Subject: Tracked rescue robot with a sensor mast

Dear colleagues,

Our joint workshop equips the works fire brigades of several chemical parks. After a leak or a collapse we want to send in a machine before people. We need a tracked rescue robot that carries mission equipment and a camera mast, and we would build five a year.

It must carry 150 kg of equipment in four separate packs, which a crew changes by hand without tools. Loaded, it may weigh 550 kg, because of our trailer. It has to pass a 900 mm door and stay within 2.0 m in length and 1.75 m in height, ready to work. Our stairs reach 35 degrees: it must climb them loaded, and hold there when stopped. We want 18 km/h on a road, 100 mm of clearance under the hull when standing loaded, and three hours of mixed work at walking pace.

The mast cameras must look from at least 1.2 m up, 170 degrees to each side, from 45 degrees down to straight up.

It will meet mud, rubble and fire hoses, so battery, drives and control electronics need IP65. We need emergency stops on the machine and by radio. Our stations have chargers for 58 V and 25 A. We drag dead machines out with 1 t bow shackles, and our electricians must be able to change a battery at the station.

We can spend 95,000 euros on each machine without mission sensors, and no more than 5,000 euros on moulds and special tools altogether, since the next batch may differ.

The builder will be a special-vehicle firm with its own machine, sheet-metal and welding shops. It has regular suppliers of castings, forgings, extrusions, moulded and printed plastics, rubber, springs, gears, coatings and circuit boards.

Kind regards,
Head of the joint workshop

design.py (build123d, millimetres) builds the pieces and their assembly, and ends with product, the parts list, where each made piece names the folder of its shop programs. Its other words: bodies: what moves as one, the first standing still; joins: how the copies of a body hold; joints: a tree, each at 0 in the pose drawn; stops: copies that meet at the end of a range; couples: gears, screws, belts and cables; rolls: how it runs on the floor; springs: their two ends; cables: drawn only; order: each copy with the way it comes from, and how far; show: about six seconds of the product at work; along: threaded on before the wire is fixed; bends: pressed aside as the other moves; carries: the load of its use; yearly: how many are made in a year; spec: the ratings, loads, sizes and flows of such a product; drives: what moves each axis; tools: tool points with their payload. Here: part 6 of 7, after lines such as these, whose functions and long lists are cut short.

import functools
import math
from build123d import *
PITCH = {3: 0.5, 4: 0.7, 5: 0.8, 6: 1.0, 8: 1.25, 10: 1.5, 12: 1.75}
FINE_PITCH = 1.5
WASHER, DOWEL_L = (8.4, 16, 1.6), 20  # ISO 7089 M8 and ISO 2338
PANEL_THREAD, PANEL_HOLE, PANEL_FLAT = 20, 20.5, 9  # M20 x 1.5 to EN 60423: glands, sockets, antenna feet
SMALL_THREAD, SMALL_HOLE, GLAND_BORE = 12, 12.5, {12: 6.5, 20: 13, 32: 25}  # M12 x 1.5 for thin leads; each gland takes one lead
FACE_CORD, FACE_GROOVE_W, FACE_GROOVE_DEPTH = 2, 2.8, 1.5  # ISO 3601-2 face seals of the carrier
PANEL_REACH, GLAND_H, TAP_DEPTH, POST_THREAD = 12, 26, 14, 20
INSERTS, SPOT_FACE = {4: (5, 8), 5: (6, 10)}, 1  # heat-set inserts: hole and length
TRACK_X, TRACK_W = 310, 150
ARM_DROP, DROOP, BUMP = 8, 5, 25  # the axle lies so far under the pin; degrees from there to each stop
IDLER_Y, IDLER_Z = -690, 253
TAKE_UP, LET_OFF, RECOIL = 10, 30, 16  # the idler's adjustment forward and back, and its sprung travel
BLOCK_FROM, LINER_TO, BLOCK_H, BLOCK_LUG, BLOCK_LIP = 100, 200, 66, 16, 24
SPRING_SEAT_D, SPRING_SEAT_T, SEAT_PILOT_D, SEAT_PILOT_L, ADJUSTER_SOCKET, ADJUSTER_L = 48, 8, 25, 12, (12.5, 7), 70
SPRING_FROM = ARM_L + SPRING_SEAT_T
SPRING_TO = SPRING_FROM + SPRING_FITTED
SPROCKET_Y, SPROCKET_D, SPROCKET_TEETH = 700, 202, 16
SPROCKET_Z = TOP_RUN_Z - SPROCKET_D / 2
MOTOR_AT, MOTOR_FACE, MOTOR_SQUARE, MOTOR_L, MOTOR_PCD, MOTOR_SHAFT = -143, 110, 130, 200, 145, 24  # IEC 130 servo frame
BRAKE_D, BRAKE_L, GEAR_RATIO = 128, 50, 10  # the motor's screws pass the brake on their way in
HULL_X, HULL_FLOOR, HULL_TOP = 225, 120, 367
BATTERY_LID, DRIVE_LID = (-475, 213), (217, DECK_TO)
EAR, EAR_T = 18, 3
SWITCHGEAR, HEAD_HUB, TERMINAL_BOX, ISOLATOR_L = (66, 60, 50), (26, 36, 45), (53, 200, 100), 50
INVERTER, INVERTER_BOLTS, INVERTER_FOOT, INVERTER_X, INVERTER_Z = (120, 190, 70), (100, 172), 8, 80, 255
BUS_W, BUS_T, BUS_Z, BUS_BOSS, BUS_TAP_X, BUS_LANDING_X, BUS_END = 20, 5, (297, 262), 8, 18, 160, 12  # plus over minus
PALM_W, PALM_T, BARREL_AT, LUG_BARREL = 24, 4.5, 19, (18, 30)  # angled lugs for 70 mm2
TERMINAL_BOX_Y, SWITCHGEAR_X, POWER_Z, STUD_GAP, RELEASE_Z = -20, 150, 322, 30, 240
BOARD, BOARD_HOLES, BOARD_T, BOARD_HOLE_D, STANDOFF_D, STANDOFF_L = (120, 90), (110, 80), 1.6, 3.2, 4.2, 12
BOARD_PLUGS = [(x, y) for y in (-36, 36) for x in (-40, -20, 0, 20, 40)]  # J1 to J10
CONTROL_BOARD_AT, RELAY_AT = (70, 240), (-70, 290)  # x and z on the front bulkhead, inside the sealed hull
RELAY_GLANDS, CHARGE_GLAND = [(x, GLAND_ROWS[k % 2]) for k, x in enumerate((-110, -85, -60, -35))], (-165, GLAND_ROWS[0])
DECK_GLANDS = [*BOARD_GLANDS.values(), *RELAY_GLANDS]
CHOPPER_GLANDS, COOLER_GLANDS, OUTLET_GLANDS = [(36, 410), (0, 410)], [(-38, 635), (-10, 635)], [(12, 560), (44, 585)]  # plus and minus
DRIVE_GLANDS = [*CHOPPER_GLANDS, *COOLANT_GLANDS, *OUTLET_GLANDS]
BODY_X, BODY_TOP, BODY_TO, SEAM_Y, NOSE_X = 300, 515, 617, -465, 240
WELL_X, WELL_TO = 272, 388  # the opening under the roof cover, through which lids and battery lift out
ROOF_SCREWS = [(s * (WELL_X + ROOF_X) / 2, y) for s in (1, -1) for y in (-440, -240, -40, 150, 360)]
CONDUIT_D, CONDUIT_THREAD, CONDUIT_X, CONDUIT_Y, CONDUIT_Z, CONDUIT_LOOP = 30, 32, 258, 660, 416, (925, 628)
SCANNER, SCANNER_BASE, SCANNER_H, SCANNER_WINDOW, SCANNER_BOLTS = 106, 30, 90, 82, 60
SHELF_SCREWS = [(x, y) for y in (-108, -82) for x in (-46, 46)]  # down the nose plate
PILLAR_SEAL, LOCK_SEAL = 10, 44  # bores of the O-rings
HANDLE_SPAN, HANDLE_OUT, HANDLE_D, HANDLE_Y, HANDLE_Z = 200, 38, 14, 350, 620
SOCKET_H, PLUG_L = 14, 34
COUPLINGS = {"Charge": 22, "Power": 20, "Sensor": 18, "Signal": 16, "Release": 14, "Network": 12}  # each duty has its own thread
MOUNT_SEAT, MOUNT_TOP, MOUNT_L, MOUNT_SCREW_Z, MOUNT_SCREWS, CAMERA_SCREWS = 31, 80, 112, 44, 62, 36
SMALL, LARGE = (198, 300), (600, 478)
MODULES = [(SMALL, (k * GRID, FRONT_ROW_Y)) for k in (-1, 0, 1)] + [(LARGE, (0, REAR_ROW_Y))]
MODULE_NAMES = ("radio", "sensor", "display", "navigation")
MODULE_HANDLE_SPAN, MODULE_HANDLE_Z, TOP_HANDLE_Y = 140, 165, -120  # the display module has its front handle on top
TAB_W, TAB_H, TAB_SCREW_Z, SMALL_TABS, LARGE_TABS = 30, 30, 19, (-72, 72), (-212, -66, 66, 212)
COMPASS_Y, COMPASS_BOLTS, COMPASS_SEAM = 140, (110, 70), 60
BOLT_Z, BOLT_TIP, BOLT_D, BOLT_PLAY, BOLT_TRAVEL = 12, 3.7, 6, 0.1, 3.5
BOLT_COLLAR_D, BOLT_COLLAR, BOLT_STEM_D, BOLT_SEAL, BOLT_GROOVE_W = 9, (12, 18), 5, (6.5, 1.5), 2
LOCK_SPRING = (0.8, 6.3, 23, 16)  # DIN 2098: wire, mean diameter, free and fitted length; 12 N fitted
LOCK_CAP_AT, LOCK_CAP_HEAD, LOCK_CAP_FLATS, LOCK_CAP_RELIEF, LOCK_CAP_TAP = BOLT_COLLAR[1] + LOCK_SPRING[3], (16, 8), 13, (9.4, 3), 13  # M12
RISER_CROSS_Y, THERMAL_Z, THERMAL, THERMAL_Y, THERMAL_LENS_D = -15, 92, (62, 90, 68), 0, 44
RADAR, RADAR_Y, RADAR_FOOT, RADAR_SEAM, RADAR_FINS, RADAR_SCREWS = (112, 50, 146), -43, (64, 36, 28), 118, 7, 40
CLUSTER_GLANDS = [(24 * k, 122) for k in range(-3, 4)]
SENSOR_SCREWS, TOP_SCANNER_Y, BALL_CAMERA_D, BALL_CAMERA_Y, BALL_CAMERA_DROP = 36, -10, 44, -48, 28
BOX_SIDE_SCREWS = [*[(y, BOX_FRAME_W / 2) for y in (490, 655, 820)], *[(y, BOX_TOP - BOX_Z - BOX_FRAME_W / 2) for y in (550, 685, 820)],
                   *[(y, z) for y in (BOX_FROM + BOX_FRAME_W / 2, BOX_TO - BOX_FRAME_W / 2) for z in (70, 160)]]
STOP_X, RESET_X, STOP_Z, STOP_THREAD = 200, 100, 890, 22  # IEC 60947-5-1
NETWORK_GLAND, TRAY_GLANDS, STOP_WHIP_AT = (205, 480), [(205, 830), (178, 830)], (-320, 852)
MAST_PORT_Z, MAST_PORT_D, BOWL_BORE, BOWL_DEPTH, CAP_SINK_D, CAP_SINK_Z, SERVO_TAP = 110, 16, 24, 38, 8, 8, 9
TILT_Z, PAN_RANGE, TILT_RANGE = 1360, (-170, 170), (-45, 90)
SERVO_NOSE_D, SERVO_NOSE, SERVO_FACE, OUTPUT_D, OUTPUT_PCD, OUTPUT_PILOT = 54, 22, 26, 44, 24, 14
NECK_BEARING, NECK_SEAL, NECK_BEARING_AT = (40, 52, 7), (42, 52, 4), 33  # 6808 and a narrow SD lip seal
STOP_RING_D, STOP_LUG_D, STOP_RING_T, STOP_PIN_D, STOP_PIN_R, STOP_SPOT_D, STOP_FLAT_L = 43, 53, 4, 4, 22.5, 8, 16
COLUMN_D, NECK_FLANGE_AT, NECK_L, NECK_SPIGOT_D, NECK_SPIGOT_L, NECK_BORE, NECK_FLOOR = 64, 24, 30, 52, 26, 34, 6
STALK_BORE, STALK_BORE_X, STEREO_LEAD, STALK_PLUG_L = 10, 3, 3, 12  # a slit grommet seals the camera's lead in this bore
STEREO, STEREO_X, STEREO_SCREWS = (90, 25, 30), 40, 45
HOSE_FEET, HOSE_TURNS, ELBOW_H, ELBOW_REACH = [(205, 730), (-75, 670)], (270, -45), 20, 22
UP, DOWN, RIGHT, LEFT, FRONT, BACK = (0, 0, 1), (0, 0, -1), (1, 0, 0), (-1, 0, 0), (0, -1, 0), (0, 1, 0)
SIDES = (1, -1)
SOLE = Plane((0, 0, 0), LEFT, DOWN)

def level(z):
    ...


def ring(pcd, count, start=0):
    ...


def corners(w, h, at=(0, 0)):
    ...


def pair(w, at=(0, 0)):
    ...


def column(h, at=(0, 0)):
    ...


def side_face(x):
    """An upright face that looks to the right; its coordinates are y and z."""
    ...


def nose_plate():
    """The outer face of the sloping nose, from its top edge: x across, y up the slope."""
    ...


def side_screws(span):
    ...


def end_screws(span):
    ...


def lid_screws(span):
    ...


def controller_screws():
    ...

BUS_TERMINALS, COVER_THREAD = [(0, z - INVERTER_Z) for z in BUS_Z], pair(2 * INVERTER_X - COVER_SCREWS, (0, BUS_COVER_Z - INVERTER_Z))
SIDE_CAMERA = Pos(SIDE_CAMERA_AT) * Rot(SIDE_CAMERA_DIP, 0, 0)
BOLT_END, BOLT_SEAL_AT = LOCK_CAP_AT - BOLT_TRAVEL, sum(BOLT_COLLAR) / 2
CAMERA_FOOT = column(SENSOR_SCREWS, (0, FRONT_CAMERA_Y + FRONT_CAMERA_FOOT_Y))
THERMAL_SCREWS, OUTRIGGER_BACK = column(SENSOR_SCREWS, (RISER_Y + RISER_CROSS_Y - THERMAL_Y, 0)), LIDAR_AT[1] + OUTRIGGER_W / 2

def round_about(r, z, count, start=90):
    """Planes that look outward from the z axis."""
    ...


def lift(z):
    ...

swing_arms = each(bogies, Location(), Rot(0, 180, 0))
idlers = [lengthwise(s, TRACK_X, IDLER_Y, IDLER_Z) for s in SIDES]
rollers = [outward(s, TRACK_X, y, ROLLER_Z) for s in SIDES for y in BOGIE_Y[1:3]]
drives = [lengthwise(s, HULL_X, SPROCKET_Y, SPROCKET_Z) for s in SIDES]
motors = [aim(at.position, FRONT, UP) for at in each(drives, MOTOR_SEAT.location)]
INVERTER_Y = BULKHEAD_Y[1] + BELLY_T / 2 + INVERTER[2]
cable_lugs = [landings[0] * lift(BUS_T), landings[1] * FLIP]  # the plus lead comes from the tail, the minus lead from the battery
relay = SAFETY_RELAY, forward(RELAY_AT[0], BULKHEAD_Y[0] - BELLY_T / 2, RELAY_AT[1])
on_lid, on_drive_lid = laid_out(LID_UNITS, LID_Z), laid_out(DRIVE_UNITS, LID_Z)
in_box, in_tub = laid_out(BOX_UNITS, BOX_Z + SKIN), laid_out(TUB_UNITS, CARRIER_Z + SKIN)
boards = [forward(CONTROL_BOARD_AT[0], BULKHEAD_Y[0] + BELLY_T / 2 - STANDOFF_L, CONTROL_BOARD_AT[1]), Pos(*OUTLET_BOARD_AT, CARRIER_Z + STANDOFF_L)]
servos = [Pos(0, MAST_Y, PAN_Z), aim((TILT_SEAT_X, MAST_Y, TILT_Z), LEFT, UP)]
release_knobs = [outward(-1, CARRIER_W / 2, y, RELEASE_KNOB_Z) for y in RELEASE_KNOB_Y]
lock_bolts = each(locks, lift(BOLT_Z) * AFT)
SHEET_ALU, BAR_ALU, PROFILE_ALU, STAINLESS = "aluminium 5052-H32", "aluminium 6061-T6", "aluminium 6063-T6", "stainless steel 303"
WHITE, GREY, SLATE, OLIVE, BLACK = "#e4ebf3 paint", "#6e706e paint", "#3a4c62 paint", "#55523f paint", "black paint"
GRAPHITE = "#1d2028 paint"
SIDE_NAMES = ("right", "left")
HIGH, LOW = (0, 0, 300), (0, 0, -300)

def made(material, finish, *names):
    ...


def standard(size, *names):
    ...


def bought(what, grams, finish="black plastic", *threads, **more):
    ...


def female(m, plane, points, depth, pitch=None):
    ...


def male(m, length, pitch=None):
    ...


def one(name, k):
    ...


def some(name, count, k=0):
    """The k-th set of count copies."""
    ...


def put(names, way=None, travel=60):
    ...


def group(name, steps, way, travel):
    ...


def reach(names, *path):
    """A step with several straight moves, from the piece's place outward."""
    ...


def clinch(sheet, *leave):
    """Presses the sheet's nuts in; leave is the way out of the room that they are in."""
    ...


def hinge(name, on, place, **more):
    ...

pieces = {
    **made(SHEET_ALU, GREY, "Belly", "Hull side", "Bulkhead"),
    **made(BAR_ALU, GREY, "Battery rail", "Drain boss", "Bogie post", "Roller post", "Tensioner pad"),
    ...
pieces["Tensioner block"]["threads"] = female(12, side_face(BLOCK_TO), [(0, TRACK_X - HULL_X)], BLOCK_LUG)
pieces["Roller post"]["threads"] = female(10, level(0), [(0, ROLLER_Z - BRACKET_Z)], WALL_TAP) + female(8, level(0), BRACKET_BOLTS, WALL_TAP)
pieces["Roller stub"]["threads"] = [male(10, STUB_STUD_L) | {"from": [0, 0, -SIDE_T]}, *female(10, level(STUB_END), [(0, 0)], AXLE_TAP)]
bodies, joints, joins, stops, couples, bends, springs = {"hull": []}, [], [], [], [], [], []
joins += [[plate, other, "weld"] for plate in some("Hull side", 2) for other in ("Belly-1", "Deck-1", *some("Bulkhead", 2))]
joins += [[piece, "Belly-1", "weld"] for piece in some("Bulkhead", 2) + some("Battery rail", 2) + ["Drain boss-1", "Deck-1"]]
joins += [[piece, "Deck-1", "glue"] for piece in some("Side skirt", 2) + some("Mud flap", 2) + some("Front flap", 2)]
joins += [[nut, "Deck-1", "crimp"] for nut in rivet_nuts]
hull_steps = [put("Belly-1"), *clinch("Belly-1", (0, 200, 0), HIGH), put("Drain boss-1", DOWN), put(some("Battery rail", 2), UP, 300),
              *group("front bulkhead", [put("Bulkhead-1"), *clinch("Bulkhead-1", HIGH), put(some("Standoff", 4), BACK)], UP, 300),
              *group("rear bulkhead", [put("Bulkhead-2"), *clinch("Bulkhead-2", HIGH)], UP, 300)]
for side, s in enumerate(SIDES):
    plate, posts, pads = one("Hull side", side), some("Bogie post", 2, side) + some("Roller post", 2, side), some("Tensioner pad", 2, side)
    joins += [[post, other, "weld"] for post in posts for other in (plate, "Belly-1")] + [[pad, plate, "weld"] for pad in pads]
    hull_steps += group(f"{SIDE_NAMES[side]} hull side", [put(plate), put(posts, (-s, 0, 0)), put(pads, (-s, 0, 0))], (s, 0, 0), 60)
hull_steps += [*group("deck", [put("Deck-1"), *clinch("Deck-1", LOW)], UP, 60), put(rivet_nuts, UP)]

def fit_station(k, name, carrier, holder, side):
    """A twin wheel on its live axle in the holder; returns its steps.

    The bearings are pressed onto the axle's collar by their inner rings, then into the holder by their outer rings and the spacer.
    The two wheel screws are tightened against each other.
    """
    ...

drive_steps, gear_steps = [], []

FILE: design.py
for side, (s, hand) in enumerate(zip(SIDES, SIDE_NAMES)):
    out, back, track = (s, 0, 0), (-s, 0, 0), one("Track", side)

    # Motor, gearbox, key, shaft, six screws, sprocket, track.
    sprocket, rotor = f"{hand} sprocket", f"{hand} rotor"
    housing, shaft, cups, cones = one("Bearing housing", side), one("Sprocket shaft", side), some("Shaft bearing cup", 2, side), some("Shaft bearing cone", 2, side)
    bodies[sprocket] = [shaft, *cones, *some("Sprocket screw", 6, side), *some("Hub sleeve", 6, side), *some("Ring screw", 4, side), *some("Ring nut", 4, side),
                        *some("Ring washer", 4, side), *some("Ring washer", 4, side + 2),
                        *[one(n, side) for n in ("Nut spacer", "Shaft nut", "Shaft key", "Sprocket", "Sprocket ring", "Hub plate", "Gearbox output")]]
    bodies[rotor] = [one("Motor rotor", side), one("Gearbox input", side)]
    joints += [hinge(sprocket, "hull", drives[side]), hinge(rotor, "hull", motors[side], axis=BACK)]
    couples.append({"follows": rotor, "drive": sprocket, "ratio": s * GEAR_RATIO, "between": [one("Gearbox input", side), one("Gearbox output", side)], "unit": True})
    joins += [[cup, housing, "press"] for cup in cups] + [[cone, shaft, "press"] for cone in cones]
    joins += [[one("Shaft seal", side), housing, "press"], [one("Shaft key", side), shaft, "press"]]
    joins.append([*bodies[rotor], "press"])  # a key carries the torque; the seat is a light H7/k6 push fit
    drive_steps += [
        {"group": f"{hand} drive", "steps": [put([one(n, side) for n in ("Gearbox", "Gearbox output", "Gearbox input")]),
                                             put([one(f"Motor {n}", side) for n in ("housing", "stator", "rotor", "brake", "encoder")], FRONT, 80),
                                             put(some("Motor screw", 4, side), FRONT, 320)]},
        reach(f"@{hand} drive", (-25 * s, 0, 0), HIGH), put(some("Gearbox screw", 2, side), out, 200),
        *group(f"{hand} final drive", [put(housing), put([cups[0], cones[0]], back), put([cups[1], cones[1]], out), put(one("Shaft seal", side), out),
                                       put(shaft, out, 200), put(one("Nut spacer", side), back, 100), put(one("Shaft nut", side), back, 100),
                                       put(one("Shaft key", side), (0, 0, s), 100), put(one("Housing O-ring", side), back, 100)], out, 260),
        put(some("Housing seal", 6, side), out, 200), put(some("Housing screw", 6, side), out, 200),
        *group(sprocket, [put(one("Sprocket", side)), put(one("Sprocket ring", side), back), put(some("Ring washer", 4, side), out),
                          put(some("Ring screw", 4, side), out, 140), put(some("Ring washer", 4, side + 2), back), put(some("Ring nut", 4, side), back)], out, 160),
        put(some("Hub sleeve", 6, side), out), put(one("Hub plate", side), out), put(some("Sprocket screw", 6, side), out, 80)]

    # Four scissor bogies. Each arm carries its wheel on a rubber spring, with 39 mm of travel from its rebound pin to the fork's shoulders.
    for i in range(4):
        k, bogie = 4 * side + i, f"{hand} bogie {i + 1}"
        fork, buffers, stop_pins = one("Bogie fork", k), some("Rubber spring", 2, k), some("Arm stop", 2, k)
        bushed, wheel_steps = [], []
        for j, (arm, bush, way) in enumerate(zip(some("Swing arm", 2, k), some("Arm bush", 2, k), (out, back))):
            swing = f"{hand} arm {2 * i + j + 1}"
            bodies[swing] = [arm, bush]
            joints.append(hinge(swing, "hull", swing_arms[2 * k + j], axis=way, range=[-DROOP, BUMP], holds_by="load"))
            stops += [{"joint": swing, "at": at, "between": [arm, stop]} for at, stop in ((-DROOP, stop_pins[j]), (BUMP, fork))]
            joins.append([bush, arm, "press"])
            bends.append([buffers[j], arm])
            bushed.append(group(swing, [put(arm), put(bush, way)], way, 60))
            wheel_steps += fit_station(2 * k + j, f"{hand} wheel {2 * i + j + 1}", swing, arm, side)
        joins += [[pin, fork, "press"] for pin in stop_pins]
        steps = [put(one("Thrust washer", k)), *bushed[0], *bushed[1],
                 *group(f"{bogie} fork", [put(fork), put(buffers, DOWN, 120)], UP, 100),
                 put(one("Bogie pin", k), out, 80), put(one("Pin set screw", k), DOWN), put(stop_pins, out, 80), *wheel_steps]
        kind, n = ("Bracket", 3 * side + i - 1) if i else ("Low", side)
        plate, shelf, webs = one(f"{kind} back", n), one("Bracket seat", k), some(f"{kind} gusset", 2, n)
        fork_dowels, wall_dowels = some("Fork dowel", 2, k), some("Bracket dowel", 2, k)
        joins += [[shelf, plate, "weld"], *[[web, other, "weld"] for web in webs for other in (plate, shelf)]]  # MIG, in a jig
        joins += [[dowel, fork, "press"] for dowel in fork_dowels] + [[dowel, plate, "press"] for dowel in wall_dowels]
        console = [put(plate), put(shelf, out), put(webs[0], (0, s, 0)), put(webs[1], (0, -s, 0))]
        steps += [put(fork_dowels, UP), *group(f"{bogie} bracket", console, UP, 60), put(some("Fork screw", 2, k), UP, 160), put(wall_dowels, back)]
        gear_steps += [*group(bogie, steps, out, 200), put(some("Bracket screw", 4, k), out, 200)]

    # The recoil spring is closed in a press and kept captive by its shoulder screw, so its preload doesn't lie on the track.
    # The adjuster moves spring, arm and idler as one to tension the track; the idler gives way only to a stone or a blow.
    slide, recoil, adjuster = f"{hand} tensioner", f"{hand} recoil", f"{hand} adjuster"
    arm, block, spring, seat, plunger, tie = (
        one(n, side) for n in ("Idler arm", "Tensioner block", "Recoil spring", "Spring seat", "Spring plunger", "Shoulder screw"))
    sleeves, dowels = (some(n, 2, side) for n in ("Guide sleeve", "Block dowel"))
    backed_off, run_out = (360 * travel / PITCH[12] for travel in (LET_OFF, ADJUSTER_SOCKET[1] + LET_OFF + BLOCK_LUG))
    bodies |= {slide: [arm, seat, one("Arm screw", side)], recoil: [plunger, tie], adjuster: [one("Adjuster", side), one("Adjuster nut", side)]}
    joints += [hinge(slide, "hull", idlers[side], type="slide", axis=BACK, range=[-TAKE_UP, LET_OFF], after={adjuster: backed_off}, holds_by="load"),
               hinge(recoil, slide, idlers[side], type="slide", axis=FRONT, range=[0, RECOIL], holds_by="load"),
               hinge(adjuster, "hull", idlers[side], type="screw", axis=BACK, pitch=PITCH[12], range=[0, run_out], comes_out=True,
                     holds_by=[one("Adjuster nut", side), block])]
    stops += [{"joint": slide, "at": LET_OFF, "between": [arm, sleeves[0]]}, {"joint": slide, "at": -TAKE_UP, "between": [arm, sleeves[1]]},
              {"joint": recoil, "at": 0, "between": [tie, seat]}, {"joint": recoil, "at": RECOIL, "between": [plunger, seat]}]
    springs.append({"copy": spring, "from": [slide, [s * TRACK_X, IDLER_Y + SPRING_FROM, IDLER_Z]], "to": [recoil, [s * TRACK_X, IDLER_Y + SPRING_TO, IDLER_Z]]})
    joins += [[dowel, block, "press"] for dowel in dowels]
    gear_steps += [*group(f"{hand} block", [put(block), put(dowels, back),
                                            *group(adjuster, [put(one("Adjuster", side)), put(one("Adjuster nut", side), FRONT, 90)], BACK, 90)], out, 200),
                   put(some("Block screw", 4, side), out, 200), put(one("Guide liner", side), out, 120),
                   {"group": slide, "steps": [put(arm), *fit_station(16 + side, f"{hand} idler", slide, arm, side),
                                              *group(recoil, [put(seat), put(spring, BACK, 100), put(plunger, BACK, 100), put(tie, FRONT, 140)], BACK, 60),
                                              put(one("Arm screw", side), out)]},
                   reach("@" + slide, (0, -ADJUSTER_SOCKET[1] - 1, 0), (200 * s, 0, 0)), put(sleeves, out, 120), put(some("Guide screw", 2, side), out, 120)]

    for k in (2 * side, 2 * side + 1):
        name, roller, stub = f"{hand} roller {k % 2 + 1}", one("Return roller", k), one("Roller stub", k)
        outers, inners = some("Roller bearing outer", 2, k), some("Roller bearing inner", 2, k)
        bodies[name] = [roller, *outers]
        joints.append(hinge(name, "hull", rollers[k]))
        couples.append({"follows": name, "drive": sprocket, "between": [roller, one("Sprocket ring", side)], "belt": track})
        joins += [[outer, roller, "press"] for outer in outers] + [[inner, stub, "press"] for inner in inners]
        gear_steps += group(name, [put(roller), put([outers[0], inners[0]], back), put([outers[1], inners[1]], out), put(stub, back, 160),
                                   put(one("Roller washer", k), out), put(one("Roller screw", k), out)], out, 200)

    # The endless track is levered over the wheels from the side, with the idler let off
    drive_steps += [{"put": [track], "in_place": "wound"}, put(one("Side skirt", side), out, 30), put(one("Mud flap", side), BACK, 40),
                    put(one("Front flap", side), FRONT, 40)]


def panel_part(what, grams, finish="black plastic", *threads, m=PANEL_THREAD):
    return bought(what, grams, finish, male(m, PANEL_REACH, FINE_PITCH), *threads)


def panel_nut(m, grams):
    return bought(f"lock nut M{m} x 1.5, nickel-plated brass", grams, "nickel", *female(m, level(4), [(0, 0)], 4, FINE_PITCH))


HEADLAMP_UNIT, BEACON_UNIT = "LED work lamp 12 V 6 W, IP67", "amber LED beacon 12 V 3 W, IP67"
SCANNER_UNIT, LIDAR_UNIT = "360 degree 2D laser scanner 24 V 10 W, Ethernet", "3D lidar 24 V 16 W, Ethernet"
ANTENNA_UNIT, COMPASS_UNIT = "collinear rod antenna 2.4 GHz", "dual-antenna satellite compass 24 V 5 W"
SIDE_CAMERA_UNIT, FRONT_CAMERA_UNIT = "bullet network camera 5 W, IP67", "zoom network camera 6 W, IP67"
ACTUATOR = "strain wave servo actuator 100:1, 24 V 40 W, IP65, with brake, absolute encoder and CAN driver"
RELEASE_UNIT = "twist-to-lock pull knob for Bowden cables, with sealed stem and panel gasket"
THIN_BEARING = "ball bearing 6808-2RS, 40 x 52 x 7"
CONNECTORS = {"Charge": "58 V 25 A, with a pilot contact", "Power": "24 V 25 A", "Sensor": "24 V 2 A, CAN and Ethernet", "Signal": "4 poles",
              "Release": "24 V 4 A", "Network": "Ethernet, X-coded"}

pieces |= {
    **made(SHEET_ALU, WHITE, "Battery lid", "Drive lid", "Body shell", "Nose cover", "Side recess", "Side hatch", "Carrier tub", "Module seat", "Platform",
           "Small tray", "Large tray", "Radio hood", "Sensor hood", "Display hood", "Large hood", "Hood side", "Fan side", "Beacon angle", "Antenna angle",
           "Controller lid", "Roof cover", "Carrier front", "Carrier back", "Fan blank"),
    **made(SHEET_ALU, SLATE, "Box tray", "Box hood", "Box side", "Box frame"),
    **made(SHEET_ALU, OLIVE, "Stand web"),
    **made(SHEET_ALU, BLACK, "Cluster base", "Sensor plate", "Pod lid"),
    **made(SHEET_ALU, "aluminium", "Stand bearer", "Port cover", "Mast foot"),
    **made(PROFILE_ALU, WHITE, "Small runner", "Small crossbar", "Large runner", "Large crossbar"),
    **made(PROFILE_ALU, "aluminium", "Stand post", "Cluster riser", "Mast tube"),
    **made(BAR_ALU, GRAPHITE, "Pan bowl", "Pan cap", "End cap", "Carrier foot"),
    **made(BAR_ALU, "aluminium", "Neck", "Carrier pillar"),
    **made(BAR_ALU, "black anodised aluminium", "Round lock", "Slotted lock"),
    **made(STAINLESS, "stainless steel", "Module pin", "Master pin", "Lock cap"),
    **made("phosphor bronze", "bronze", "Lock bolt"),
    **made("stainless steel 304", "stainless steel", "Pan stop", "Tilt stop"),
    **made("copper", "tin", "Bus bar"),
    **made("foam", "black rubber", "Battery gasket", "Drive gasket", "Seat gasket", "Controller gasket", "Box gasket", "Stalk gasket"),
    **made("PA12", "black plastic", "Bus cover", "Scanner cowl"),
    **made("PA12", "#dfe6ea plastic", "Mast head", "Camera pod", "Camera stalk"),
    **made("PA12", "#4fb4bc plastic", "Nose shelf", "Top shelf"),
    **made("PA12", "#a9b8cc plastic", "Camera tower"),
    **made("PA12", "#d8323c plastic", "Camera mount"),
    **made("FR4", "green plastic", "Control board", "Outlet board"),
    **made(STAINLESS, "stainless steel", "Nut spacer"),
    **standard("ISO4762 M3x8", "Board screw"),
    **standard("ISO4762 M4x12", "Actuator screw", "Stalk screw"),
    **standard("ISO4762 M4x16", "Cap screw", "Neck screw"),
    **standard("ISO4762 M4x35", "Cover screw"),
    **standard("ISO4762 M5x10", "Unit screw", "Web foot screw", "Lug screw"),
    **standard("ISO4762 M5x12", "Converter screw", "Instrument screw"),
    **standard("ISO4762 M5x16", "Shelf screw", "Scanner screw", "Web screw", "Mount screw", "Cluster screw", "Contactor screw"),
    **standard("ISO4762 M5x40", "Spacer screw", "Thermal screw"),
    **standard("ISO4762 M6x12", "Tray screw", "Pin screw", "Compass screw", "Module screw"),
    **standard("ISO4762 M6x16", "Handle screw"),
    **standard("ISO4762 M6x20", "Controller screw", "Lid screw"),
    **standard("ISO4762 M8x16", "Battery screw", "Terminal screw"),
    **standard("ISO4762 M8x20", "Mast screw"),
    **standard("ISO4762 M8x25", "Foot screw", "Landing screw"),
    **standard("ISO4762 M12x35", "Stand screw"),
    **standard("ISO7380 M3x8", "Stereo screw", "Fan screw", "Bezel screw"),
    **standard("ISO7380 M4x10", "Box screw"),
    **standard("ISO7380 M4x8", "Hatch screw", "Latch screw", "Hood screw"),
    **standard("ISO7380 M4x12", "Cross screw"),
    **standard("ISO7380 M5x10", "Roof screw", "Earth screw"),
    **standard("ISO7380 M5x12", "Angle screw", "Bowl screw"),
    **standard("ISO7380 M5x16", "Sensor screw", "Lock screw"),
    **standard("ISO7380 M6x12", "Body screw"),
    **standard("ISO7380 M6x16", "Side screw"),
    **standard("ISO7380 M8x25", "Seat screw", "Riser screw"),
    **standard("ISO4032 M8", "Whip nut"),
    **standard(f"ISO2338 {STOP_PIN_D}x{DOWEL_L}", "Stop pin"),
    **standard("TAPPING 2.9x13", "Pod screw"),
    **standard(f"STANDOFF M3x{STANDOFF_L}", "Standoff"),
    "Insert": {"bought": f"INSERT M4x{INSERTS[4][1]}"},
    "Tower insert": {"bought": f"INSERT M5x{INSERTS[5][1]}"},
    "Pillar O-ring": {"bought": f"ORING {PILLAR_SEAL}x{FACE_CORD}"},
    "Lock O-ring": {"bought": f"ORING {LOCK_SEAL}x{FACE_CORD}"},
    "Bolt O-ring": {"bought": "ORING {}x{}".format(*BOLT_SEAL)},
    "Lock spring": bought("compression spring DIN 2098, wire {}, mean diameter {}, free length {}, 8.5 coils, 1.7 N/mm".format(*LOCK_SPRING), 0.8, "stainless steel",
                          material="stainless spring steel 301"),
    "Handle seal": bought("bonded sealing washer M6, stainless with an NBR lip", 0.5, "stainless steel", material="stainless steel 316"),
    "Small panel nut": panel_nut(SMALL_THREAD, 3),
    "Panel nut": panel_nut(PANEL_THREAD, 6),
    "Button nut": panel_nut(STOP_THREAD, 7),
    "Large panel nut": panel_nut(CONDUIT_THREAD, 11),
    "Cable gland": panel_part("cable gland M20 x 1.5, IP68, clamping range 6 to 13 mm", 11),
    "Small gland": panel_part("cable gland M12 x 1.5, IP68, clamping range 3 to 6.5 mm", 5, m=SMALL_THREAD),
    "Conduit gland": panel_part("conduit gland M32 x 1.5, IP68", 24, m=CONDUIT_THREAD),
    "Hose elbow": panel_part("swivelling elbow cable gland M20 x 1.5, IP67", 35),
    "Drain plug": bought("sealing screw plug M12", 20, "stainless steel", male(12, PANEL_REACH)),
    "Breather": panel_part("membrane vent M20 x 1.5, IP68", 9),
    "Carrier vent": panel_part("membrane vent M12 x 1.5, IP68", 4, "grey plastic", m=SMALL_THREAD),
    **{f"{kind} socket": panel_part(f"keyed M{m} panel socket with its gasket, IP67, {CONNECTORS[kind]}", 45, "nickel", *female(m, level(SOCKET_H), [(0, 0)], 10, 1))
       for kind, m in COUPLINGS.items()},
    **{f"{kind} cap": bought(f"sealing cap for an M{COUPLINGS[kind]} socket", 14, "black plastic", male(COUPLINGS[kind], 8, 1))
       for kind in ("Charge", "Release", "Network")},
    **{f"{kind} plug": bought(f"keyed M{COUPLINGS[kind]} cable plug, IP67, {CONNECTORS[kind]}", 40, "black plastic", male(COUPLINGS[kind], 8, 1))
       for kind in ("Power", "Sensor", "Signal", "Network")},
    "Bay socket": panel_part("keyed blind-mate socket, contacts floating by 1 mm, 24 V 5 A and Ethernet, IP67 when open", 40),
    "Module plug": panel_part("keyed blind-mate plug, 24 V 5 A and Ethernet", 35),
    "Battery": bought("LiFePO4 battery 51.2 V 100 Ah, 200 A, 500 A for 30 s, with management board, protection, thermistors, fused 20 A outlet "
                      "and fused, switched 25 A charge port", 47000, "#27476e paint"),
    "Motor controller": bought("water-cooled servo controller 48 V 170 A, 250 A peak, CAN, two-channel safe torque off, brake output with its own 24 V input",
                               2600, "aluminium", *female(8, level(INVERTER[2] + BUS_BOSS), BUS_TERMINALS, TAP_DEPTH),
                               *female(4, level(INVERTER[2]), COVER_THREAD, TAP_DEPTH)),
    "Brake chopper": bought("brake chopper 59 V with its resistor, 1 kW, 6 kW for 15 s, IP67", 3200, "aluminium"),
    "Cooling unit": bought("water cooling unit 48 V 60 W, 50 W/K: radiator, two fans, pump, tank, thermostat and fuse, IP67, filled", 3000, BLACK),
    "Contactor": bought("main contactor 48 V 500 A with precharge, coil 24 V", 550),
    "Main fuse": panel_part("fuse 400 A 80 V in a panel holder with screw cap, IP67", 380, m=CONDUIT_THREAD),
    "Chopper fuse": bought("fuse 125 A 80 V in an insulated bolt-on holder, M5 foot", 35),
    "Cooler fuse": bought("fuse 5 A 80 V in an insulated bolt-on holder, M5 foot", 30),
    "Cable lug": bought("tubular crimp lug 70 mm2, M8, angled 90 degrees, with insulating boot", 42, "tin", material="copper"),
    "Ring terminal": bought("crimp ring terminal M5", 2, "tin", material="copper"),
    "Isolator": panel_part("battery isolator switch 48 V 500 A, with a second pole of 30 A, IP67", 520, "#c0281e plastic", m=CONDUIT_THREAD),
    "Converter 24 V": bought("DC converter 48 V to 24 V 600 W, with three fused outputs, IP67", 1500, "aluminium"),
    "Converter 12 V": bought("DC converter 48 V to 12 V 200 W, IP67", 1100, "aluminium"),
    "Safety relay": bought("two-channel safety relay 24 V 3 W, with monitored reset, instant and delayed contacts", 300, "yellow plastic"),
    "Stop receiver": bought("radio emergency stop receiver 868 MHz, 24 V 3 W, with antenna socket, IP67, in a set with its hand transmitter", 400, "grey plastic"),
    "Mast junction": bought("junction box for 24 V, CAN and Ethernet, four keyed sockets, IP67", 120, "grey plastic"),
    "Inertial unit": bought("inertial measuring unit 5 V 0.3 W, serial, IP67", 70, "orange paint"),
    "Reset button": panel_part("push button, one closing contact, 24 V, IP67", 35, "#27476e plastic", m=STOP_THREAD),
    "Release bush": panel_part(RELEASE_UNIT, 55, "nickel"),
    "Release knob": bought(RELEASE_UNIT, 25),
    "Head spacer": bought("spacer sleeve 5.3 x 10 x 25", 4, "aluminium", material=BAR_ALU),
    "Computer": bought("fanless vehicle computer 24 V 60 W, IP65, with CAN and eight 24 V outputs", 3600, "dark grey paint"),
    "Module computer": bought("embedded computer 24 V 15 W, with powered sensor ports", 450, "dark grey paint"),
    "Ethernet hub": bought("16-port Ethernet hub 24 V 10 W", 600, "#27476e paint"),
    "Head hub": bought("potted 4-port Ethernet and CAN hub 24 V 3 W, IP65", 80, "grey plastic"),
    "Mesh radio": bought("mesh radio 24 V 20 W, IP65", 900, OLIVE),
    "Stop button": panel_part("emergency stop button, 40 mm mushroom, two opening contacts, 24 V", 50, "#c0281e plastic", m=STOP_THREAD),
    "Headlamp": panel_part(HEADLAMP_UNIT, 80),
    "Headlamp lens": bought(HEADLAMP_UNIT, 4, "#aab4be plastic"),
    "Beacon base": panel_part(BEACON_UNIT, 120),
    "Beacon lens": bought(BEACON_UNIT, 70, "#f58220 plastic"),
    "Spotlight": bought("LED spotlight 24 V 2 W, IP67", 25, "#33343c plastic", material="aluminium 6061-T6"),
    "Rod antenna": panel_part(ANTENNA_UNIT, 200, "white plastic"),
    "Antenna tip": bought(ANTENNA_UNIT, 10),
    "Whip antenna": bought("whip antenna 868 MHz with M8 foot", 25, "black plastic", male(8, PANEL_REACH)),
    "Scanner body": bought(SCANNER_UNIT, 520, BLACK, *female(5, SOLE, corners(SCANNER_BOLTS, SCANNER_BOLTS), TAP_DEPTH)),
    "Scanner window": bought(SCANNER_UNIT, 260, "#7a1626 plastic"),
    "Lidar foot": bought(LIDAR_UNIT, 140, BLACK, *female(5, SOLE, pair(SENSOR_SCREWS), TAP_DEPTH)),
    "Lidar head": bought(LIDAR_UNIT, 400, "#1c2238 plastic"),
    "Lidar interface": bought("lidar interface box 24 V, with fuse and Ethernet socket, IP67", 90, "#e2dde2 paint"),
    "Radar": bought("imaging radar 77 GHz, 24 V 12 W", 900, "#7a7258 paint", *female(5, SOLE, pair(RADAR_SCREWS), TAP_DEPTH)),
    "Thermal camera": bought("thermal network camera 3 W, IP67", 320, "#23292b paint", *female(5, side_face(THERMAL[0] / 2), THERMAL_SCREWS, TAP_DEPTH)),
    "Front camera": bought(FRONT_CAMERA_UNIT, 480, WHITE, *female(5, SOLE, CAMERA_FOOT, TAP_DEPTH)),
    "Front camera lens": bought(FRONT_CAMERA_UNIT, 60, "#16283a plastic"),
    "Ball camera": bought("fisheye camera 2 W, IP67", 80, "#b4bcc8 paint", *female(5, SOLE, [(0, 0)], TAP_DEPTH)),
    "Gas detector": bought("multi-gas detector with its own cell and a data socket", 150, "#d9d68a plastic", *female(5, SOLE, column(SENSOR_SCREWS), TAP_DEPTH)),
    "Side camera": bought(SIDE_CAMERA_UNIT, 520, WHITE, *female(5, level(MOUNT_SEAT), column(CAMERA_SCREWS), TAP_DEPTH)),
    "Side camera lens": bought(SIDE_CAMERA_UNIT, 40),
    "Pod colour camera": panel_part("barrel colour camera 2 W, IP67", 25),
    "Pod thermal camera": panel_part("barrel thermal camera 1 W, IP67", 35),
    "Stereo camera": bought("stereo depth camera 3 W, IP67", 80, "#2a2e38 paint", *female(3, SOLE, pair(STEREO_SCREWS), 6)),
    "Compass base": bought(COMPASS_UNIT, 2200, "black plastic", *female(6, SOLE, corners(*COMPASS_BOLTS), TAP_DEPTH)),
    "Compass radome": bought(COMPASS_UNIT, 1500, "white plastic"),
    "Display": bought("7 inch bar display 24 V 5 W", 260),
    "Fan": bought("filter fan 60 mm, 24 V 2 W, with grille", 60),
    "Louvre": bought("outlet grille 40 x 86", 12, "#22384a plastic"),
    "Handle": bought("bow handle, 200 mm centres, M6", 100, BLACK, *female(6, SOLE, pair(HANDLE_SPAN), TAP_DEPTH), material=BAR_ALU),
    "Module handle": bought(f"bow handle, {MODULE_HANDLE_SPAN} mm centres, M6", 80, BLACK, *female(6, SOLE, pair(MODULE_HANDLE_SPAN), TAP_DEPTH), material=BAR_ALU),
    "Toggle latch": bought("adjustable toggle latch with safety catch, 2 kN", 60, "stainless steel", material="stainless steel 304"),
    "Latch keeper": bought("keeper for toggle latch", 20, "stainless steel", material="stainless steel 304"),
    "Stalk grommet": bought(f"slit sealing grommet for a {STEREO_LEAD} mm lead in a {STALK_BORE} mm bore", 1, "black rubber", material="rubber EPDM"),
    "Neck plug": bought(f"sealing plug for a {NECK_BORE} mm bore", 5, "black rubber", material="rubber EPDM"),
    "Mast grommet": bought("pipe grommet 50 mm", 18, "black rubber", material="rubber EPDM"),
    "Port grommet": bought("cable grommet 8 x 16", 2, "black rubber", material="rubber EPDM"),
    "Actuator case": bought(ACTUATOR, 620, "aluminium"),
    "Actuator output": bought(ACTUATOR, 160, "steel", *female(4, level(SERVO_FACE), ring(OUTPUT_PCD, 4, 45), SERVO_TAP)),
    "Neck bearing outer": bought(THIN_BEARING, 22, "steel"),
    "Neck bearing inner": bought(THIN_BEARING, 12, "steel"),
    "Neck seal": bought("narrow double-lip shaft seal SD, {} x {} x {}".format(*NECK_SEAL), 4, "black rubber", material="rubber NBR"),
}

taken = {}


def take(name, count=1):
    """The next copies of a piece, as they come in the assembly."""
    taken[name] = taken.get(name, 0) + count
    return [one(name, k) for k in range(taken[name] - count, taken[name])]


def first(*names):
    return [take(name)[0] for name in names]


def against(way):
    return tuple(-v for v in way)


def through_panel(parts, way, nut="Panel nut", count=None, leave=None):
    """Parts from outside, nuts from inside; leave is the way out of the room that the nuts are in."""
    nuts = take(nut, count or len(parts))
    return [put(parts, way, 80), reach(nuts, [-32 * v for v in way], leave) if leave else put(nuts, against(way), 250)]


def both_sides(name, count, ways=(RIGHT, LEFT), travel=60):
    return [put(take(name, count), way, travel) for way in ways]


def close_lid(screws):
    return put(take("Lid screw", len(screws)), UP, 160)


power_steps = [
    put(first("Drain plug"), DOWN), reach(take("Motor controller", 2), (0, 35, 0), HIGH), reach(take("Controller screw", 8), (0, 100, 0), HIGH),
    reach(take("Bus bar", 2), (0, 40, 0), HIGH), reach(["Chopper fuse-1", "Cooler fuse-1", *take("Ring terminal", 2), "Cable lug-1"], (0, 20, 0), HIGH),
    reach("Cable lug-2", (0, -5, 0), HIGH), reach(take("Landing washer", 2), (0, 40, 0), HIGH),
    reach(take("Terminal screw", 4) + take("Lug screw", 4) + take("Landing screw", 2), (0, 100, 0), HIGH),
    *[reach(take(name, 2), (0, -16, 0), HIGH) for name in ("Landing washer", "Landing nut")],
    reach(["Control board-1", "Safety relay-1"], (0, -20, 0), HIGH), reach(take("Board screw", 4) + take("Unit screw", 2), (0, -70, 0), HIGH),
    *through_panel(["Release socket-1"], BACK, leave=HIGH), put("Release cap-1", BACK),
    put(take("Cable gland") + take("Small gland", len(DECK_GLANDS)), UP),
    reach(take("Panel nut") + take("Small panel nut", len(DECK_GLANDS)), (0, 0, -25), (0, 110, 0), HIGH)]

controller_nuts = [one("Closed rivet nut", k + 2 * len(end_screws(DRIVE_LID))) for k in range(len(controller_screws()))]
joins += [[nut, "Drive lid-1", "crimp"] for nut in controller_nuts]
lid_steps = [
    reach(["Main fuse-1", "Isolator-1", "Contactor-1"], (0, -60, 0), HIGH), put(take("Large panel nut", 2), BACK),
    reach(take("Contactor screw", 2), (0, -80, 0), HIGH), put(["Battery gasket-1", "Drive gasket-1"], UP),
    *group("drive lid", [put("Drive lid-1"), *clinch("Drive lid-1", LOW), put(controller_nuts, UP),
                         *through_panel(take("Cable gland", len(DRIVE_GLANDS)) + first("Breather"), UP),
                         *through_panel(take("Small gland", len(COOLER_GLANDS)), UP, "Small panel nut"),
                         put(first("Brake chopper", "Cooling unit"), UP), put(take("Converter screw", 4), UP, 160)], UP, 100),
    close_lid(lid_screws(DRIVE_LID))]
joins += [[standoff, sheet, "press"] for name, sheet in (("Standoff", "Bulkhead-1"), ("Blind standoff", "Carrier tub-1")) for standoff in some(name, 4)]

# These go in through the service well of the finished robot, and come out the same way once the carrier is unlatched.
service_steps = [
    reach("Bus cover-1", (0, 25, 0), (0, 0, 400)), reach(take("Cover screw", 2), (0, 60, 0), (0, 0, 45), (0, -40, 0), HIGH),
    put("Controller gasket-1", UP, 200), put("Controller lid-1", UP, 200), put("Battery-1", UP, 450), put(take("Battery screw", 4), UP, 450),
    {"group": "battery lid", "steps": [put("Battery lid-1"), *clinch("Battery lid-1", LOW), put(first("Converter 24 V", "Converter 12 V", "Inertial unit"), UP),
                                       put(take("Converter screw", 6), UP, 100)]},
    reach("@battery lid", (0, 0, 30), (0, 15, 0), HIGH), close_lid(lid_screws(BATTERY_LID) + controller_screws()),
    put("Roof cover-1", UP), put(take("Roof screw", len(ROOF_SCREWS)), UP)]

joins.append(["Scanner cowl-1", "Nose shelf-1", "glue"])
recess_steps = []
for s, recess in zip(SIDES, some("Side recess", 2)):
    joins.append([recess, "Body shell-1", "weld"])  # TIG stitches
    recess_steps += [{"group": recess.lower(), "steps": [put(recess), *clinch(recess, LOW)]}, reach("@" + recess.lower(), (-20 * s, 0, 0), LOW)]
body_steps = [
    *group("upper body", [
        put("Body shell-1"), *clinch("Body shell-1", LOW), *recess_steps,
        put(take("Stand post", 2), UP), reach("Stand bearer-1", (0, 0, -15), (0, -1600, 0)), put(take("Stand screw", 4), DOWN, 200),
        *group("stand web", [put("Stand web-1"), *clinch("Stand web-1", LOW)], UP, 300), put(take("Web foot screw", 3), UP, 300),
        put(take("Stop button"), LEFT), reach(take("Button nut"), (50, 0, 0), LOW),
        put(take("Stop button"), RIGHT), reach(take("Button nut"), (-50, 0, 0), LOW),
        *through_panel(take("Conduit gland"), BACK, "Large panel nut", leave=LOW), *through_panel(["Charge socket-1"], LEFT, leave=LOW),
        put("Charge cap-1", LEFT), *through_panel(take("Cable gland", 2), UP), *both_sides("Latch keeper", 2), *both_sides("Latch screw", 4)], UP, 200),
    put(take("Body screw", 8), UP, 200), *both_sides("Side hatch", 1, travel=120), *both_sides("Hatch screw", 6, travel=120),
    *group("nose", [put("Nose cover-1"), *through_panel(first("Headlamp", "Headlamp lens"), FRONT, count=1, leave=LOW),
                    *through_panel(first("Headlamp", "Headlamp lens"), FRONT, count=1, leave=LOW),
                    *through_panel(take("Sensor socket"), FRONT, leave=LOW),
                    put(take("Stop button"), FRONT), reach(take("Button nut"), (0, 50, 0), LOW)], UP, 200),
    put(take("Body screw", 4), UP, 200),
    *group("nose scanner", [put("Nose shelf-1"), put("Scanner cowl-1", UP), put(first("Scanner body", "Scanner window"), UP),
                            put(take("Scanner screw", 4), DOWN)], FRONT, 150),
    put(take("Shelf screw", len(SHELF_SCREWS)), tuple(nose_plate().z_dir), 120)]

joins += [["Mast tube-1", "Mast foot-1", "weld"], *[[frame, "Box hood-1", "weld"] for frame in some("Box frame", 2)]]  # TIG
take("Rivet nut", len(side_screws(BATTERY_LID) + side_screws(DRIVE_LID)))
frame_nuts = [take("Rivet nut", len(BOX_SIDE_SCREWS)) for _ in SIDES]
for k, nuts in enumerate(frame_nuts):
    joins += [[one("Box gasket", k), one("Box frame", k), "glue"], *[[nut, one("Box frame", k), "crimp"] for nut in nuts]]
joins += [["Mast grommet-1", "Box hood-1", "press"], ["Port grommet-1", "Mast tube-1", "press"]]  # their lips snap behind the wall
joins.append(["Antenna tip-1", "Rod antenna-1", "glue"])
box_steps = [
    put("Platform-1", UP), put(take("Stand screw", 4) + take("Web screw", 3), UP), reach(take("Conduit gland"), (0, 0, -30), (0, 200, 0)),
    reach(take("Cable gland"), (0, 0, -30), (0, -200, 0)),
    *group("box floor", [put("Box tray-1"), *clinch("Box tray-1", HIGH), put("Beacon angle-1", DOWN), put(take("Angle screw", 2), DOWN, 80),
                         *through_panel(first("Beacon base", "Beacon lens"), RIGHT, count=1, leave=LOW),
                         *through_panel(take("Small gland", len(TRAY_GLANDS)), DOWN, "Small panel nut"), *through_panel(take("Whip antenna"), DOWN, "Whip nut")], UP, 200),
    put(take("Tray screw", 4), UP), *group("mast", [put("Mast foot-1"), put("Mast tube-1", UP), put("Port grommet-1", FRONT)], UP, 60),
    put(take("Mast screw", 4), UP, 350),
    put(first("Computer", "Mesh radio", "Stop receiver", "Mast junction"), UP, 350), put(take("Unit screw", 8), UP, 350),
    *group("box hood", [
        put("Box hood-1"), *clinch("Box hood-1", LOW), *both_sides("Box frame", 1), put(frame_nuts[0], RIGHT), put(frame_nuts[1], LEFT),
        *both_sides("Box gasket", 1), put([*take("Stop button", 2), "Reset button-1"], BACK),
        reach(take("Button nut", 3), (0, -50, 0), LOW),
        *through_panel(take("Hose elbow", 2), UP), put("Antenna angle-1", BACK), put(take("Angle screw", 2), BACK, 80),
        *through_panel(first("Rod antenna", "Antenna tip"), UP, count=1)], UP, 350),
    *both_sides("Box screw", 3, (FRONT, BACK)), put("Mast grommet-1", UP, 150)]

bodies["pan"] = ["Actuator output-1", "Neck-1", "Neck bearing inner-1", *some("Neck screw", 4), "Mast head-1", *some("Insert", 6), *some("Cross screw", 6)[2:],
                 "Actuator case-2", *some("Actuator screw", 4, 1), "Neck bearing outer-2", "Neck seal-2", "End cap-1", "Head hub-1", "Hose elbow-4",
                 "Spotlight-1", "Camera stalk-1", "Stereo camera-1", *some("Stalk screw", 2), *some("Stereo screw", 2), "Pan stop-1", "Stop pin-2",
                 *some("Head spacer", 2), *some("Spacer screw", 2), "Neck plug-1", "Stalk gasket-1", "Stalk grommet-1"]
bodies["tilt"] = ["Actuator output-2", "Neck-2", "Neck bearing inner-2", *some("Neck screw", 4, 1), "Camera pod-1", *some("Cross screw", 2), "Pod lid-1",
                  "Pod colour camera-1", "Pod thermal camera-1", *some("Pod screw", 3), "Hose elbow-3", "Tilt stop-1", *(pod_nuts := take("Panel nut", 3))]
joints += [hinge("pan", "hull", servos[0], axis=UP, range=PAN_RANGE), hinge("tilt", "pan", servos[1], axis=LEFT, range=TILT_RANGE)]
for k, (holder, held) in enumerate((("Pan cap-1", "press"), ("Mast head-1", "glue"))):  # a sintered seat is too coarse for a press fit
    joins += [[one("Neck bearing outer", k), holder, held], [one("Neck seal", k), holder, held], [one("Neck bearing inner", k), one("Neck", k), "press"],
              [one("Stop pin", k), holder, held]]
stops += [{"joint": joint, "at": end, "between": [f"{joint.title()} stop-1", one("Stop pin", k)]}
          for k, (joint, travel) in enumerate((("pan", PAN_RANGE), ("tilt", TILT_RANGE))) for end in travel]
joins += [["Spotlight-1", "Mast head-1", "glue"], *[[insert, "Mast head-1", "press"] for insert in some("Insert", 6)]]
joins += [["Neck plug-1", "Neck-1", "press"], ["Stalk grommet-1", "Camera stalk-1", "press"]]
# Each neck is pressed home to its shoulder while the bearing's inner ring can still be backed from behind.
mast_steps = [
    *group("pan drive", [
        put("Pan bowl-1"), put(first("Actuator case", "Actuator output"), UP), put(take("Actuator screw", 4), UP), put("Pan stop-1", UP),
        *group("pan cap", [put("Pan cap-1"), put(first("Neck bearing outer", "Neck bearing inner"), DOWN), put(take("Neck seal"), UP), put(take("Neck"), UP),
                           put(take("Stop pin"), BACK)], UP, 60),
        put(take("Cap screw", 4), UP, 80), put(take("Neck screw", 4), UP, 100), put("Neck plug-1", UP)], UP, 150),
    *[put(take("Bowl screw"), tuple(face.z_dir), 80) for face in round_about(1, 0, 3)],
    *group("head", [
        put("Mast head-1"), put(take("Insert", 4), RIGHT, 200), put(take("Insert", 2), UP), put("Spotlight-1", FRONT),
        put(first("Neck bearing outer", "Neck bearing inner"), RIGHT, 220), put(take("Neck seal"), LEFT), put(take("Neck"), LEFT),
        *group("tilt drive", [put(first("Actuator case", "Actuator output")), put("Tilt stop-1", LEFT)], RIGHT, 220),
        put(take("Actuator screw", 4), RIGHT, 200), put(take("Neck screw", 4), LEFT, 100), put(take("Stop pin"), BACK),
        *group("camera pod", [put("Camera pod-1"), put(["Pod colour camera-1", "Pod thermal camera-1"], FRONT), reach(pod_nuts[:2], (0, 20, 0), (-100, 0, 0)),
                              *group("pod lid", [put("Pod lid-1"), put(take("Hose elbow"), LEFT), put(pod_nuts[2], RIGHT)], LEFT, 60),
                              put(take("Pod screw", 3), LEFT)], LEFT, 60),
        *both_sides("Cross screw", 1, (FRONT, BACK)),
        *group("end cap", [put("End cap-1"), put(take("Head spacer", 2), LEFT), put("Head hub-1", LEFT), put(take("Spacer screw", 2), LEFT, 100),
                           put(take("Hose elbow"), RIGHT)], RIGHT, 120),
        *both_sides("Cross screw", 1, (FRONT, BACK)),
        *group("stalk", [put("Camera stalk-1"), reach("Stalk grommet-1", (0, 0, STALK_PLUG_L + 2), (0, -60, 0)), put("Stalk gasket-1", DOWN)], UP, 60),
        put(take("Stalk screw", 2), UP, 130),
        put("Stereo camera-1", FRONT), put(take("Stereo screw", 2), BACK)], UP, 60),
    *both_sides("Cross screw", 1, (FRONT, BACK))]

# The box is closed last, when the mast's leads are plugged in.
box_side_steps = []
for plate, way in zip(some("Box side", 2), (RIGHT, LEFT)):
    box_side_steps += [*group(plate.lower(), [put(plate), *clinch(plate, LOW), put(take("Handle"), way), put(take("Handle seal", 2), against(way)),
                                              put(take("Handle screw", 2), against(way)), put(take("Port cover"), way), put(take("Hatch screw", 2), way)], way, 80),
                       put(take("Side screw", len(BOX_SIDE_SCREWS)), way, 80)]

joins += [[end, "Carrier tub-1", "weld"] for end in ("Carrier front-1", "Carrier back-1")]  # TIG, watertight from rim to rim
joins.append(["Seat gasket-1", "Module seat-1", "glue"])

# As a module is set down, its two pins push the bolts back, which then spring into the pins' grooves.
# Its knob draws both bolts by their wires, and a quarter turn holds it out while the module is lifted.
lock_steps, drawn_back = [], []
for bay, name in enumerate(MODULE_NAMES):
    release, knob = f"{name} release", one("Release knob", bay)
    bodies[release] = [knob]
    joints.append(hinge(release, "hull", release_knobs[bay], type="slide", axis=LEFT, range=[0, BOLT_TRAVEL]))
    drawn_back.append({})
    for k, block in enumerate(first("Round lock", "Slotted lock"), 2 * bay):
        slide, frame, way = f"{name} bolt {k % 2 + 1}", lock_bolts[k], tuple(round(v) for v in Plane(lock_bolts[k]).z_dir)
        bolt, seal, spring, cap = first("Lock bolt", "Bolt O-ring", "Lock spring", "Lock cap")
        bodies[slide] = [bolt, seal]
        joints.append(hinge(slide, "hull", frame * lift(BOLT_SEAL_AT), type="slide", axis=way, range=[0, BOLT_TRAVEL]))
        couples.append({"follows": slide, "drive": release, "ratio": 1, "cable": True})
        stops += [{"joint": slide, "at": 0, "between": [bolt, block]}, {"joint": slide, "at": BOLT_TRAVEL, "between": [bolt, cap]}]
        springs.append({"copy": spring, "from": [slide, tuple((frame * lift(BOLT_COLLAR[1])).position)], "to": ["hull", tuple((frame * lift(LOCK_CAP_AT)).position)]})
        drawn_back[bay] |= {copy: [BOLT_TRAVEL * v for v in way] for copy in bodies[slide]}
        lock_steps += group(block.lower(), [put(block), *group(slide, [put(bolt), put(seal, way)], way, 60), put(spring, way), put(cap, way)], DOWN, 60)

carrier_steps = [
    *group("carrier", [
        put("Carrier tub-1"), *clinch("Carrier tub-1", HIGH), put(take("Blind standoff", 4), DOWN),
        *group("carrier front", [put("Carrier front-1"), *clinch("Carrier front-1", HIGH)], FRONT, 60), put("Carrier back-1", BACK),
        put("Earth screw-1", FRONT), *through_panel(["Carrier vent-1"], RIGHT, "Small panel nut", leave=HIGH), *both_sides("Handle", 2),
        *[reach(take(name, 4), (-30 * s, 0, 0), HIGH) for name in ("Handle seal", "Handle screw") for s in SIDES],
        *[step for kinds, way in ((["Sensor", *["Network"] * 3], FRONT), (["Network", "Network", "Sensor"], RIGHT), (["Signal", "Power", "Network"], BACK))
          for step in through_panel(first(*[f"{kind} socket" for kind in kinds]), way, leave=HIGH)],
        *[put(first("Release bush", "Release knob"), LEFT) for _ in MODULES], reach(take("Panel nut", 4), (50, 0, 0), HIGH),
        put(take("Pillar O-ring", 6), UP, 200), put(take("Carrier pillar", 6), UP, 200), put(take("Pillar O-ring", 6), UP),
        put(take("Carrier foot", 6), DOWN), put(take("Foot screw", 6), DOWN),
        put(["Outlet board-1", *first("Computer", "Ethernet hub")], UP, 200), put(take("Board screw", 4) + take("Unit screw", 4), UP, 200),
        put("Camera mount-1", RIGHT), put(take("Mount screw", 2), RIGHT, 100), put(["Side camera-1", "Side camera lens-1"], RIGHT, 100),
        put(take("Mount screw", 2), tuple(Plane(SIDE_CAMERA).z_dir), 120),
        *group("seat", [put("Module seat-1"), *through_panel(take("Bay socket", 4), UP), put(["Seat gasket-1", *take("Lock O-ring", 8)], DOWN),
                        *lock_steps, put(take("Lock screw", 16), UP)], UP, 60),
        put(take("Seat screw", 6), UP)], UP, 300),
    *both_sides("Toggle latch", 2, travel=120), *both_sides("Latch screw", 4, travel=120),
    put(take("Network cap", 3) + take("Sensor plug", 2), FRONT, 150), put(take("Network cap", 2) + take("Sensor plug"), RIGHT, 100),
    reach(first("Signal plug", "Power plug", "Network plug"), (0, 30, 0), (0, 0, 500))]


def fit_handles(*ways):
    """Bow handles on a hood, screwed on from inside."""
    return [step for way in ways for step in (put(take("Module handle"), way), reach(take("Module screw", 2), [-30 * v for v in way], LOW))]


def small_cover(hood):
    """A hood with its two sides TIG welded on and ground flush."""
    sides = take("Hood side") + take("Fan side" if hood == "Display hood-1" else "Hood side")
    joins.extend([side, hood, "weld"] for side in sides)
    return [put(hood), put(sides[0], LEFT), put(sides[1], RIGHT), *clinch(hood, LOW), *clinch(sides[1], LOW),
            *fit_handles(UP if hood == "Display hood-1" else FRONT, BACK)]


def fit_fan(way):
    return [put(take("Fan"), way), put(take("Fan screw", 4), way)]


joins += [[insert, "Camera tower-1", "press"] for insert in some("Tower insert", 10)]
covers = {
    "radio": [*small_cover("Radio hood-1"), *through_panel(take("Whip antenna"), UP, "Whip nut"), put("Fan blank-1", FRONT), put(take("Bezel screw", 4), FRONT)],
    "sensor": [
        *small_cover("Sensor hood-1"), *fit_fan(FRONT), *through_panel(take("Small gland", len(CLUSTER_GLANDS)), UP, "Small panel nut"), put("Cluster base-1", UP),
        put(take("Cluster riser"), UP),
        *group("thermal camera", [put(take("Cluster riser")), put("Thermal camera-1", LEFT), put(take("Thermal screw", 2), RIGHT)], UP, 60),
        put("Radar-1", FRONT), put(take("Riser screw", 4) + take("Instrument screw", 2), DOWN, 220),
        *group("cameras", [
            put("Camera tower-1"), put(take("Tower insert", 4), DOWN), put(take("Tower insert", 4), UP), put(take("Tower insert", 2), RIGHT),
            put(["Lidar foot-1", "Lidar head-1"], DOWN, 150), put(take("Sensor screw", 2), UP, 100), put("Gas detector-1", FRONT), put(take("Sensor screw", 2), BACK, 120),
            put("Sensor plate-1", DOWN), put(["Front camera-1", "Front camera lens-1"], FRONT, 120), put(take("Sensor screw", 6), DOWN)], UP, 60),
        put(take("Riser screw", 4), UP, 220), put("Lidar interface-1", RIGHT), put(take("Instrument screw", 2), RIGHT),
        *group("top scanner", [put("Top shelf-1"), put("Ball camera-1", DOWN), put(take("Cluster screw"), UP), put(first("Scanner body", "Scanner window"), UP),
                               put(take("Scanner screw", 4), DOWN, 100)], UP, 150), put(take("Cluster screw", 4), UP, 150)],
    "display": [*small_cover("Display hood-1"), *fit_fan(FRONT), *fit_fan(RIGHT), put("Display-1", FRONT), put(take("Bezel screw", 4), FRONT)],
    "navigation": [put("Large hood-1"), *clinch("Large hood-1", LOW), *fit_handles(RIGHT, LEFT), *fit_fan(RIGHT), put("Louvre-1", RIGHT), put(take("Bezel screw", 2), RIGHT),
                   put(["Compass base-1", "Compass radome-1"], UP), put(take("Compass screw", 4), DOWN, 220)]}

module_steps = []
for k, ((name, cover), (size, _)) in enumerate(zip(covers.items(), MODULES)):
    kind = "Small" if size == SMALL else "Large"
    tray, tubes, pins = take(f"{kind} tray"), take(f"{kind} runner", 2) + take(f"{kind} crossbar", 2), first("Master pin", "Module pin")
    joins += [[tube, *tray, "weld"] for tube in tubes]  # TIG stitches
    joins += [[runner, "Module seat-1", "rests"] for runner in tubes[:2]]
    steps = [put(tray), put(tubes[:2], DOWN), put(tubes[2:], DOWN), *clinch(*tray, HIGH),
             put(pins, DOWN), put(take("Pin screw", 2), UP), *through_panel(take("Module plug"), DOWN),
             put(take("Module computer"), UP), put(take("Unit screw", 2), UP), *group(f"{name} cover", cover, UP, 80),
             *(both_sides("Hood screw", len(SMALL_TABS), (FRONT, BACK)) if size == SMALL else both_sides("Hood screw", len(LARGE_TABS)))]
    module_steps += [{"group": f"{name} module", "steps": steps}, put(f"@{name} module", UP, 700) | {"aside": drawn_back[k]}]


# ---------------------------------------------------------------- harness

def on(frame, x=0, y=0, z=0):
    return (frame * Pos(x, y, z)).position


def plug_on(unit, x=0, y=0):
    size, frame = unit
    return on(frame, x, y, size[2])


def inner_end(frame, x=0, y=0):
    return on(frame, x, y, -PANEL_REACH)


def plug_end(socket, x=0):
    return on(socket, x, 0, SOCKET_H + PLUG_L)


def terminal(board, number):
    return on(boards[board], *BOARD_PLUGS[number - 1], BOARD_T)


def lead(d, *points, body="hull", finish="black rubber", bends_as=None):
    """A cable along straight runs, with its corners rounded to three and a half diameters."""
    points = [Vector(p) for p in points]
    ways = [(b - a).normalized() for a, b in zip(points, points[1:])]
    through = [(points[0], ways[0])]
    for corner, before, after in zip(points[1:], ways, ways[1:]):
        cut = 3.5 * (bends_as or d) * math.tan(math.radians(before.get_angle(after) / 2))
        through += [(corner - before * cut, before), (corner + after * cut, after)] if cut > 0.5 else []
    return {"d": d, "finish": finish, "through": [[body, tuple(p), tuple(way)] for p, way in [*through, (points[-1], ways[-1])]]}


def at_height(point, z):
    return Vector(point.X, point.Y, z)


def below(gland, plug):
    """From a plug in the hull to the point under its gland."""
    return [plug, Vector(*gland, plug.Z)]


def rise(start, z):
    """From a plug, or from the end of a run, straight to the height z."""
    run = start if isinstance(start, list) else [start]
    return [*run, at_height(run[-1], z)]


def over(d, a, b, z, **more):
    """From a straight up or down to the height z, across, and on to b."""
    return lead(d, *rise(a, z), at_height(b, z), b, **more)


def to_wall(d, a, z, frame, run=30, depth=PANEL_REACH, x=0):
    """From a plug that faces up, at the height z, to the back of a part in a wall."""
    return run_to_wall(d, rise(a, z), frame, run, depth, x)


def run_to_wall(d, points, frame, run, depth=PANEL_REACH, x=0):
    (end, near, far), z = (on(frame, x, 0, -depth - k * run) for k in range(3)), points[-1].Z
    return lead(d, *points, *([at_height(far, z)] if abs(z - end.Z) > 1 else []), near, end)


def by_the_wall(start, s, z, y):
    """Up to the height z, out to side s and back to y, under the roof's ledge and clear of the service well."""
    run, x = rise(start, z), s * (WELL_X + 5)
    return [*run, Vector(s * (NOSE_X - 10), run[-1].Y, z), Vector(x, SEAM_Y, z), Vector(x, y, z)]


def hose(d, *stations):
    """A free loop through (body, point, direction)."""
    return {"d": d, "finish": "black rubber", "through": [[body, tuple(Vector(p)), tuple(Vector(way).normalized())] for body, p, way in stations]}


def mouth(elbow):
    return on(elbow, ELBOW_REACH, 0, ELBOW_H)


# Rails
#   51.2 V, 165 A rated, 500 A for 10 s, fused at 400 A: battery, main fuse, isolator, contactor, bus bars on both motor controllers; 70 mm2.
#     Each controller is set to draw at most 90 A from the battery, and 240 A for 10 s. The motors give 21 N m up to 1730 rpm, and 3.8 kW above.
#     Two branches leave the plus bar, each through its own fuse on the bar, and return to the minus bar: the brake chopper (125 A, 25 mm2),
#     which burns what the battery won't take, and the cooling unit (5 A, 1.5 mm2), which runs whenever the contactor is closed.
#   51.2 V, 20 A: the battery's fused outlet feeds both converters through the isolator's second pole; their return goes straight back to the outlet.
#   58 V, 25 A: the charge socket goes to the battery's fused charge port, which is dead until the charger's plug closes the pilot contact.
#   24 V, 25 A, of which 19 A are used: the converter's three fused outputs go to the safety relay (stop loop and receiver, contactor, both brakes,
#     pan and tilt motors), the carrier's outlet board (computer, hub, four module bays, nose scanner, side camera) and, through the conduit,
#     the rear computer (radio, head hub, cameras).
#   12 V, 16 A: converter to the control board, which switches headlamps and beacon and feeds the inertial unit.
# Drives and inputs
#   The carrier's computer commands the control board over CAN through the nose socket and reads the safety relay through the signal socket.
#   Each track motor has three 35 mm2 phase leads and an encoder and brake cable from its controller, which takes CAN from the control board.
#   The pan actuator's lead runs from the mast junction up the mast tube; tilt actuator, spotlight and stereo camera hang
#   on the head hub, fed from the junction by the thin hose; the pod's cameras have the thick one. Both actuators hold their brake and encoder.
#   For towing, 24 V at the release socket opens both track brakes, through diodes.
# Emergency stop
#   The five stop buttons and the stop receiver lie in the safety relay's two-channel loop; only the reset button closes the relay again.
#   At once it cuts the motor supply of pan and tilt, whose brakes close, and starts the controllers' stop ramp of 0.5 g. After 1.2 s its delayed
#   contacts open both torque-off channels and the brake supply of both controllers, and drop the contactor. None of this passes the control board.
# Cooling
#   The pump drives water through left motor, both controllers and right motor: 850 W of loss put it 17 K over the air.
#   The gearboxes give their 380 W to the hull sides that they are bolted to.
RED, BLUE = "#c0281e plastic", "#27476e plastic"
POLES = (RED, "black rubber")
POLES_Y, LINK_Y = [TERMINAL_BOX_Y + s * TERMINAL_BOX[1] / 2 for s in (-1, 1)], 685
MOTOR_X, MOTOR_Y, MOTOR_PLUG_Z = HULL_X + MOTOR_AT, SPROCKET_Y - MOTOR_FACE, SPROCKET_Z + 80
FLANK_X, FLANK_Y, INVERTER_TOP = INVERTER_X + INVERTER[0] / 2, INVERTER_Y - INVERTER[2] / 2, INVERTER_Z + INVERTER[1] / 2 - EAR
BRAKE_Y, LUG_X = MOTOR_Y - MOTOR_L - BRAKE_L / 2, BUS_LANDING_X + BARREL_AT
CAN_RUN, HOSE_RUN, STOP_RUN, HULL_RUN = 247, 300, 310, 337  # heights of the harness in the hull
BODY_RUN, BOX_RUN, TUB_RUN, MODULE_RUN = 470, 930, 650, 850  # and above it
(v24, v12, inertial), (chopper, cooler) = on_lid.values(), on_drive_lid.values()
receiver, junction = in_box["receiver"], in_box["junction"]
from_relay = [below(gland, plug_on(relay, gland[0] - RELAY_AT[0])) for gland in RELAY_GLANDS]
plus_lug, minus_lug = (on(lug, BARREL_AT, 0, 2 * PALM_T) for lug in cable_lugs)
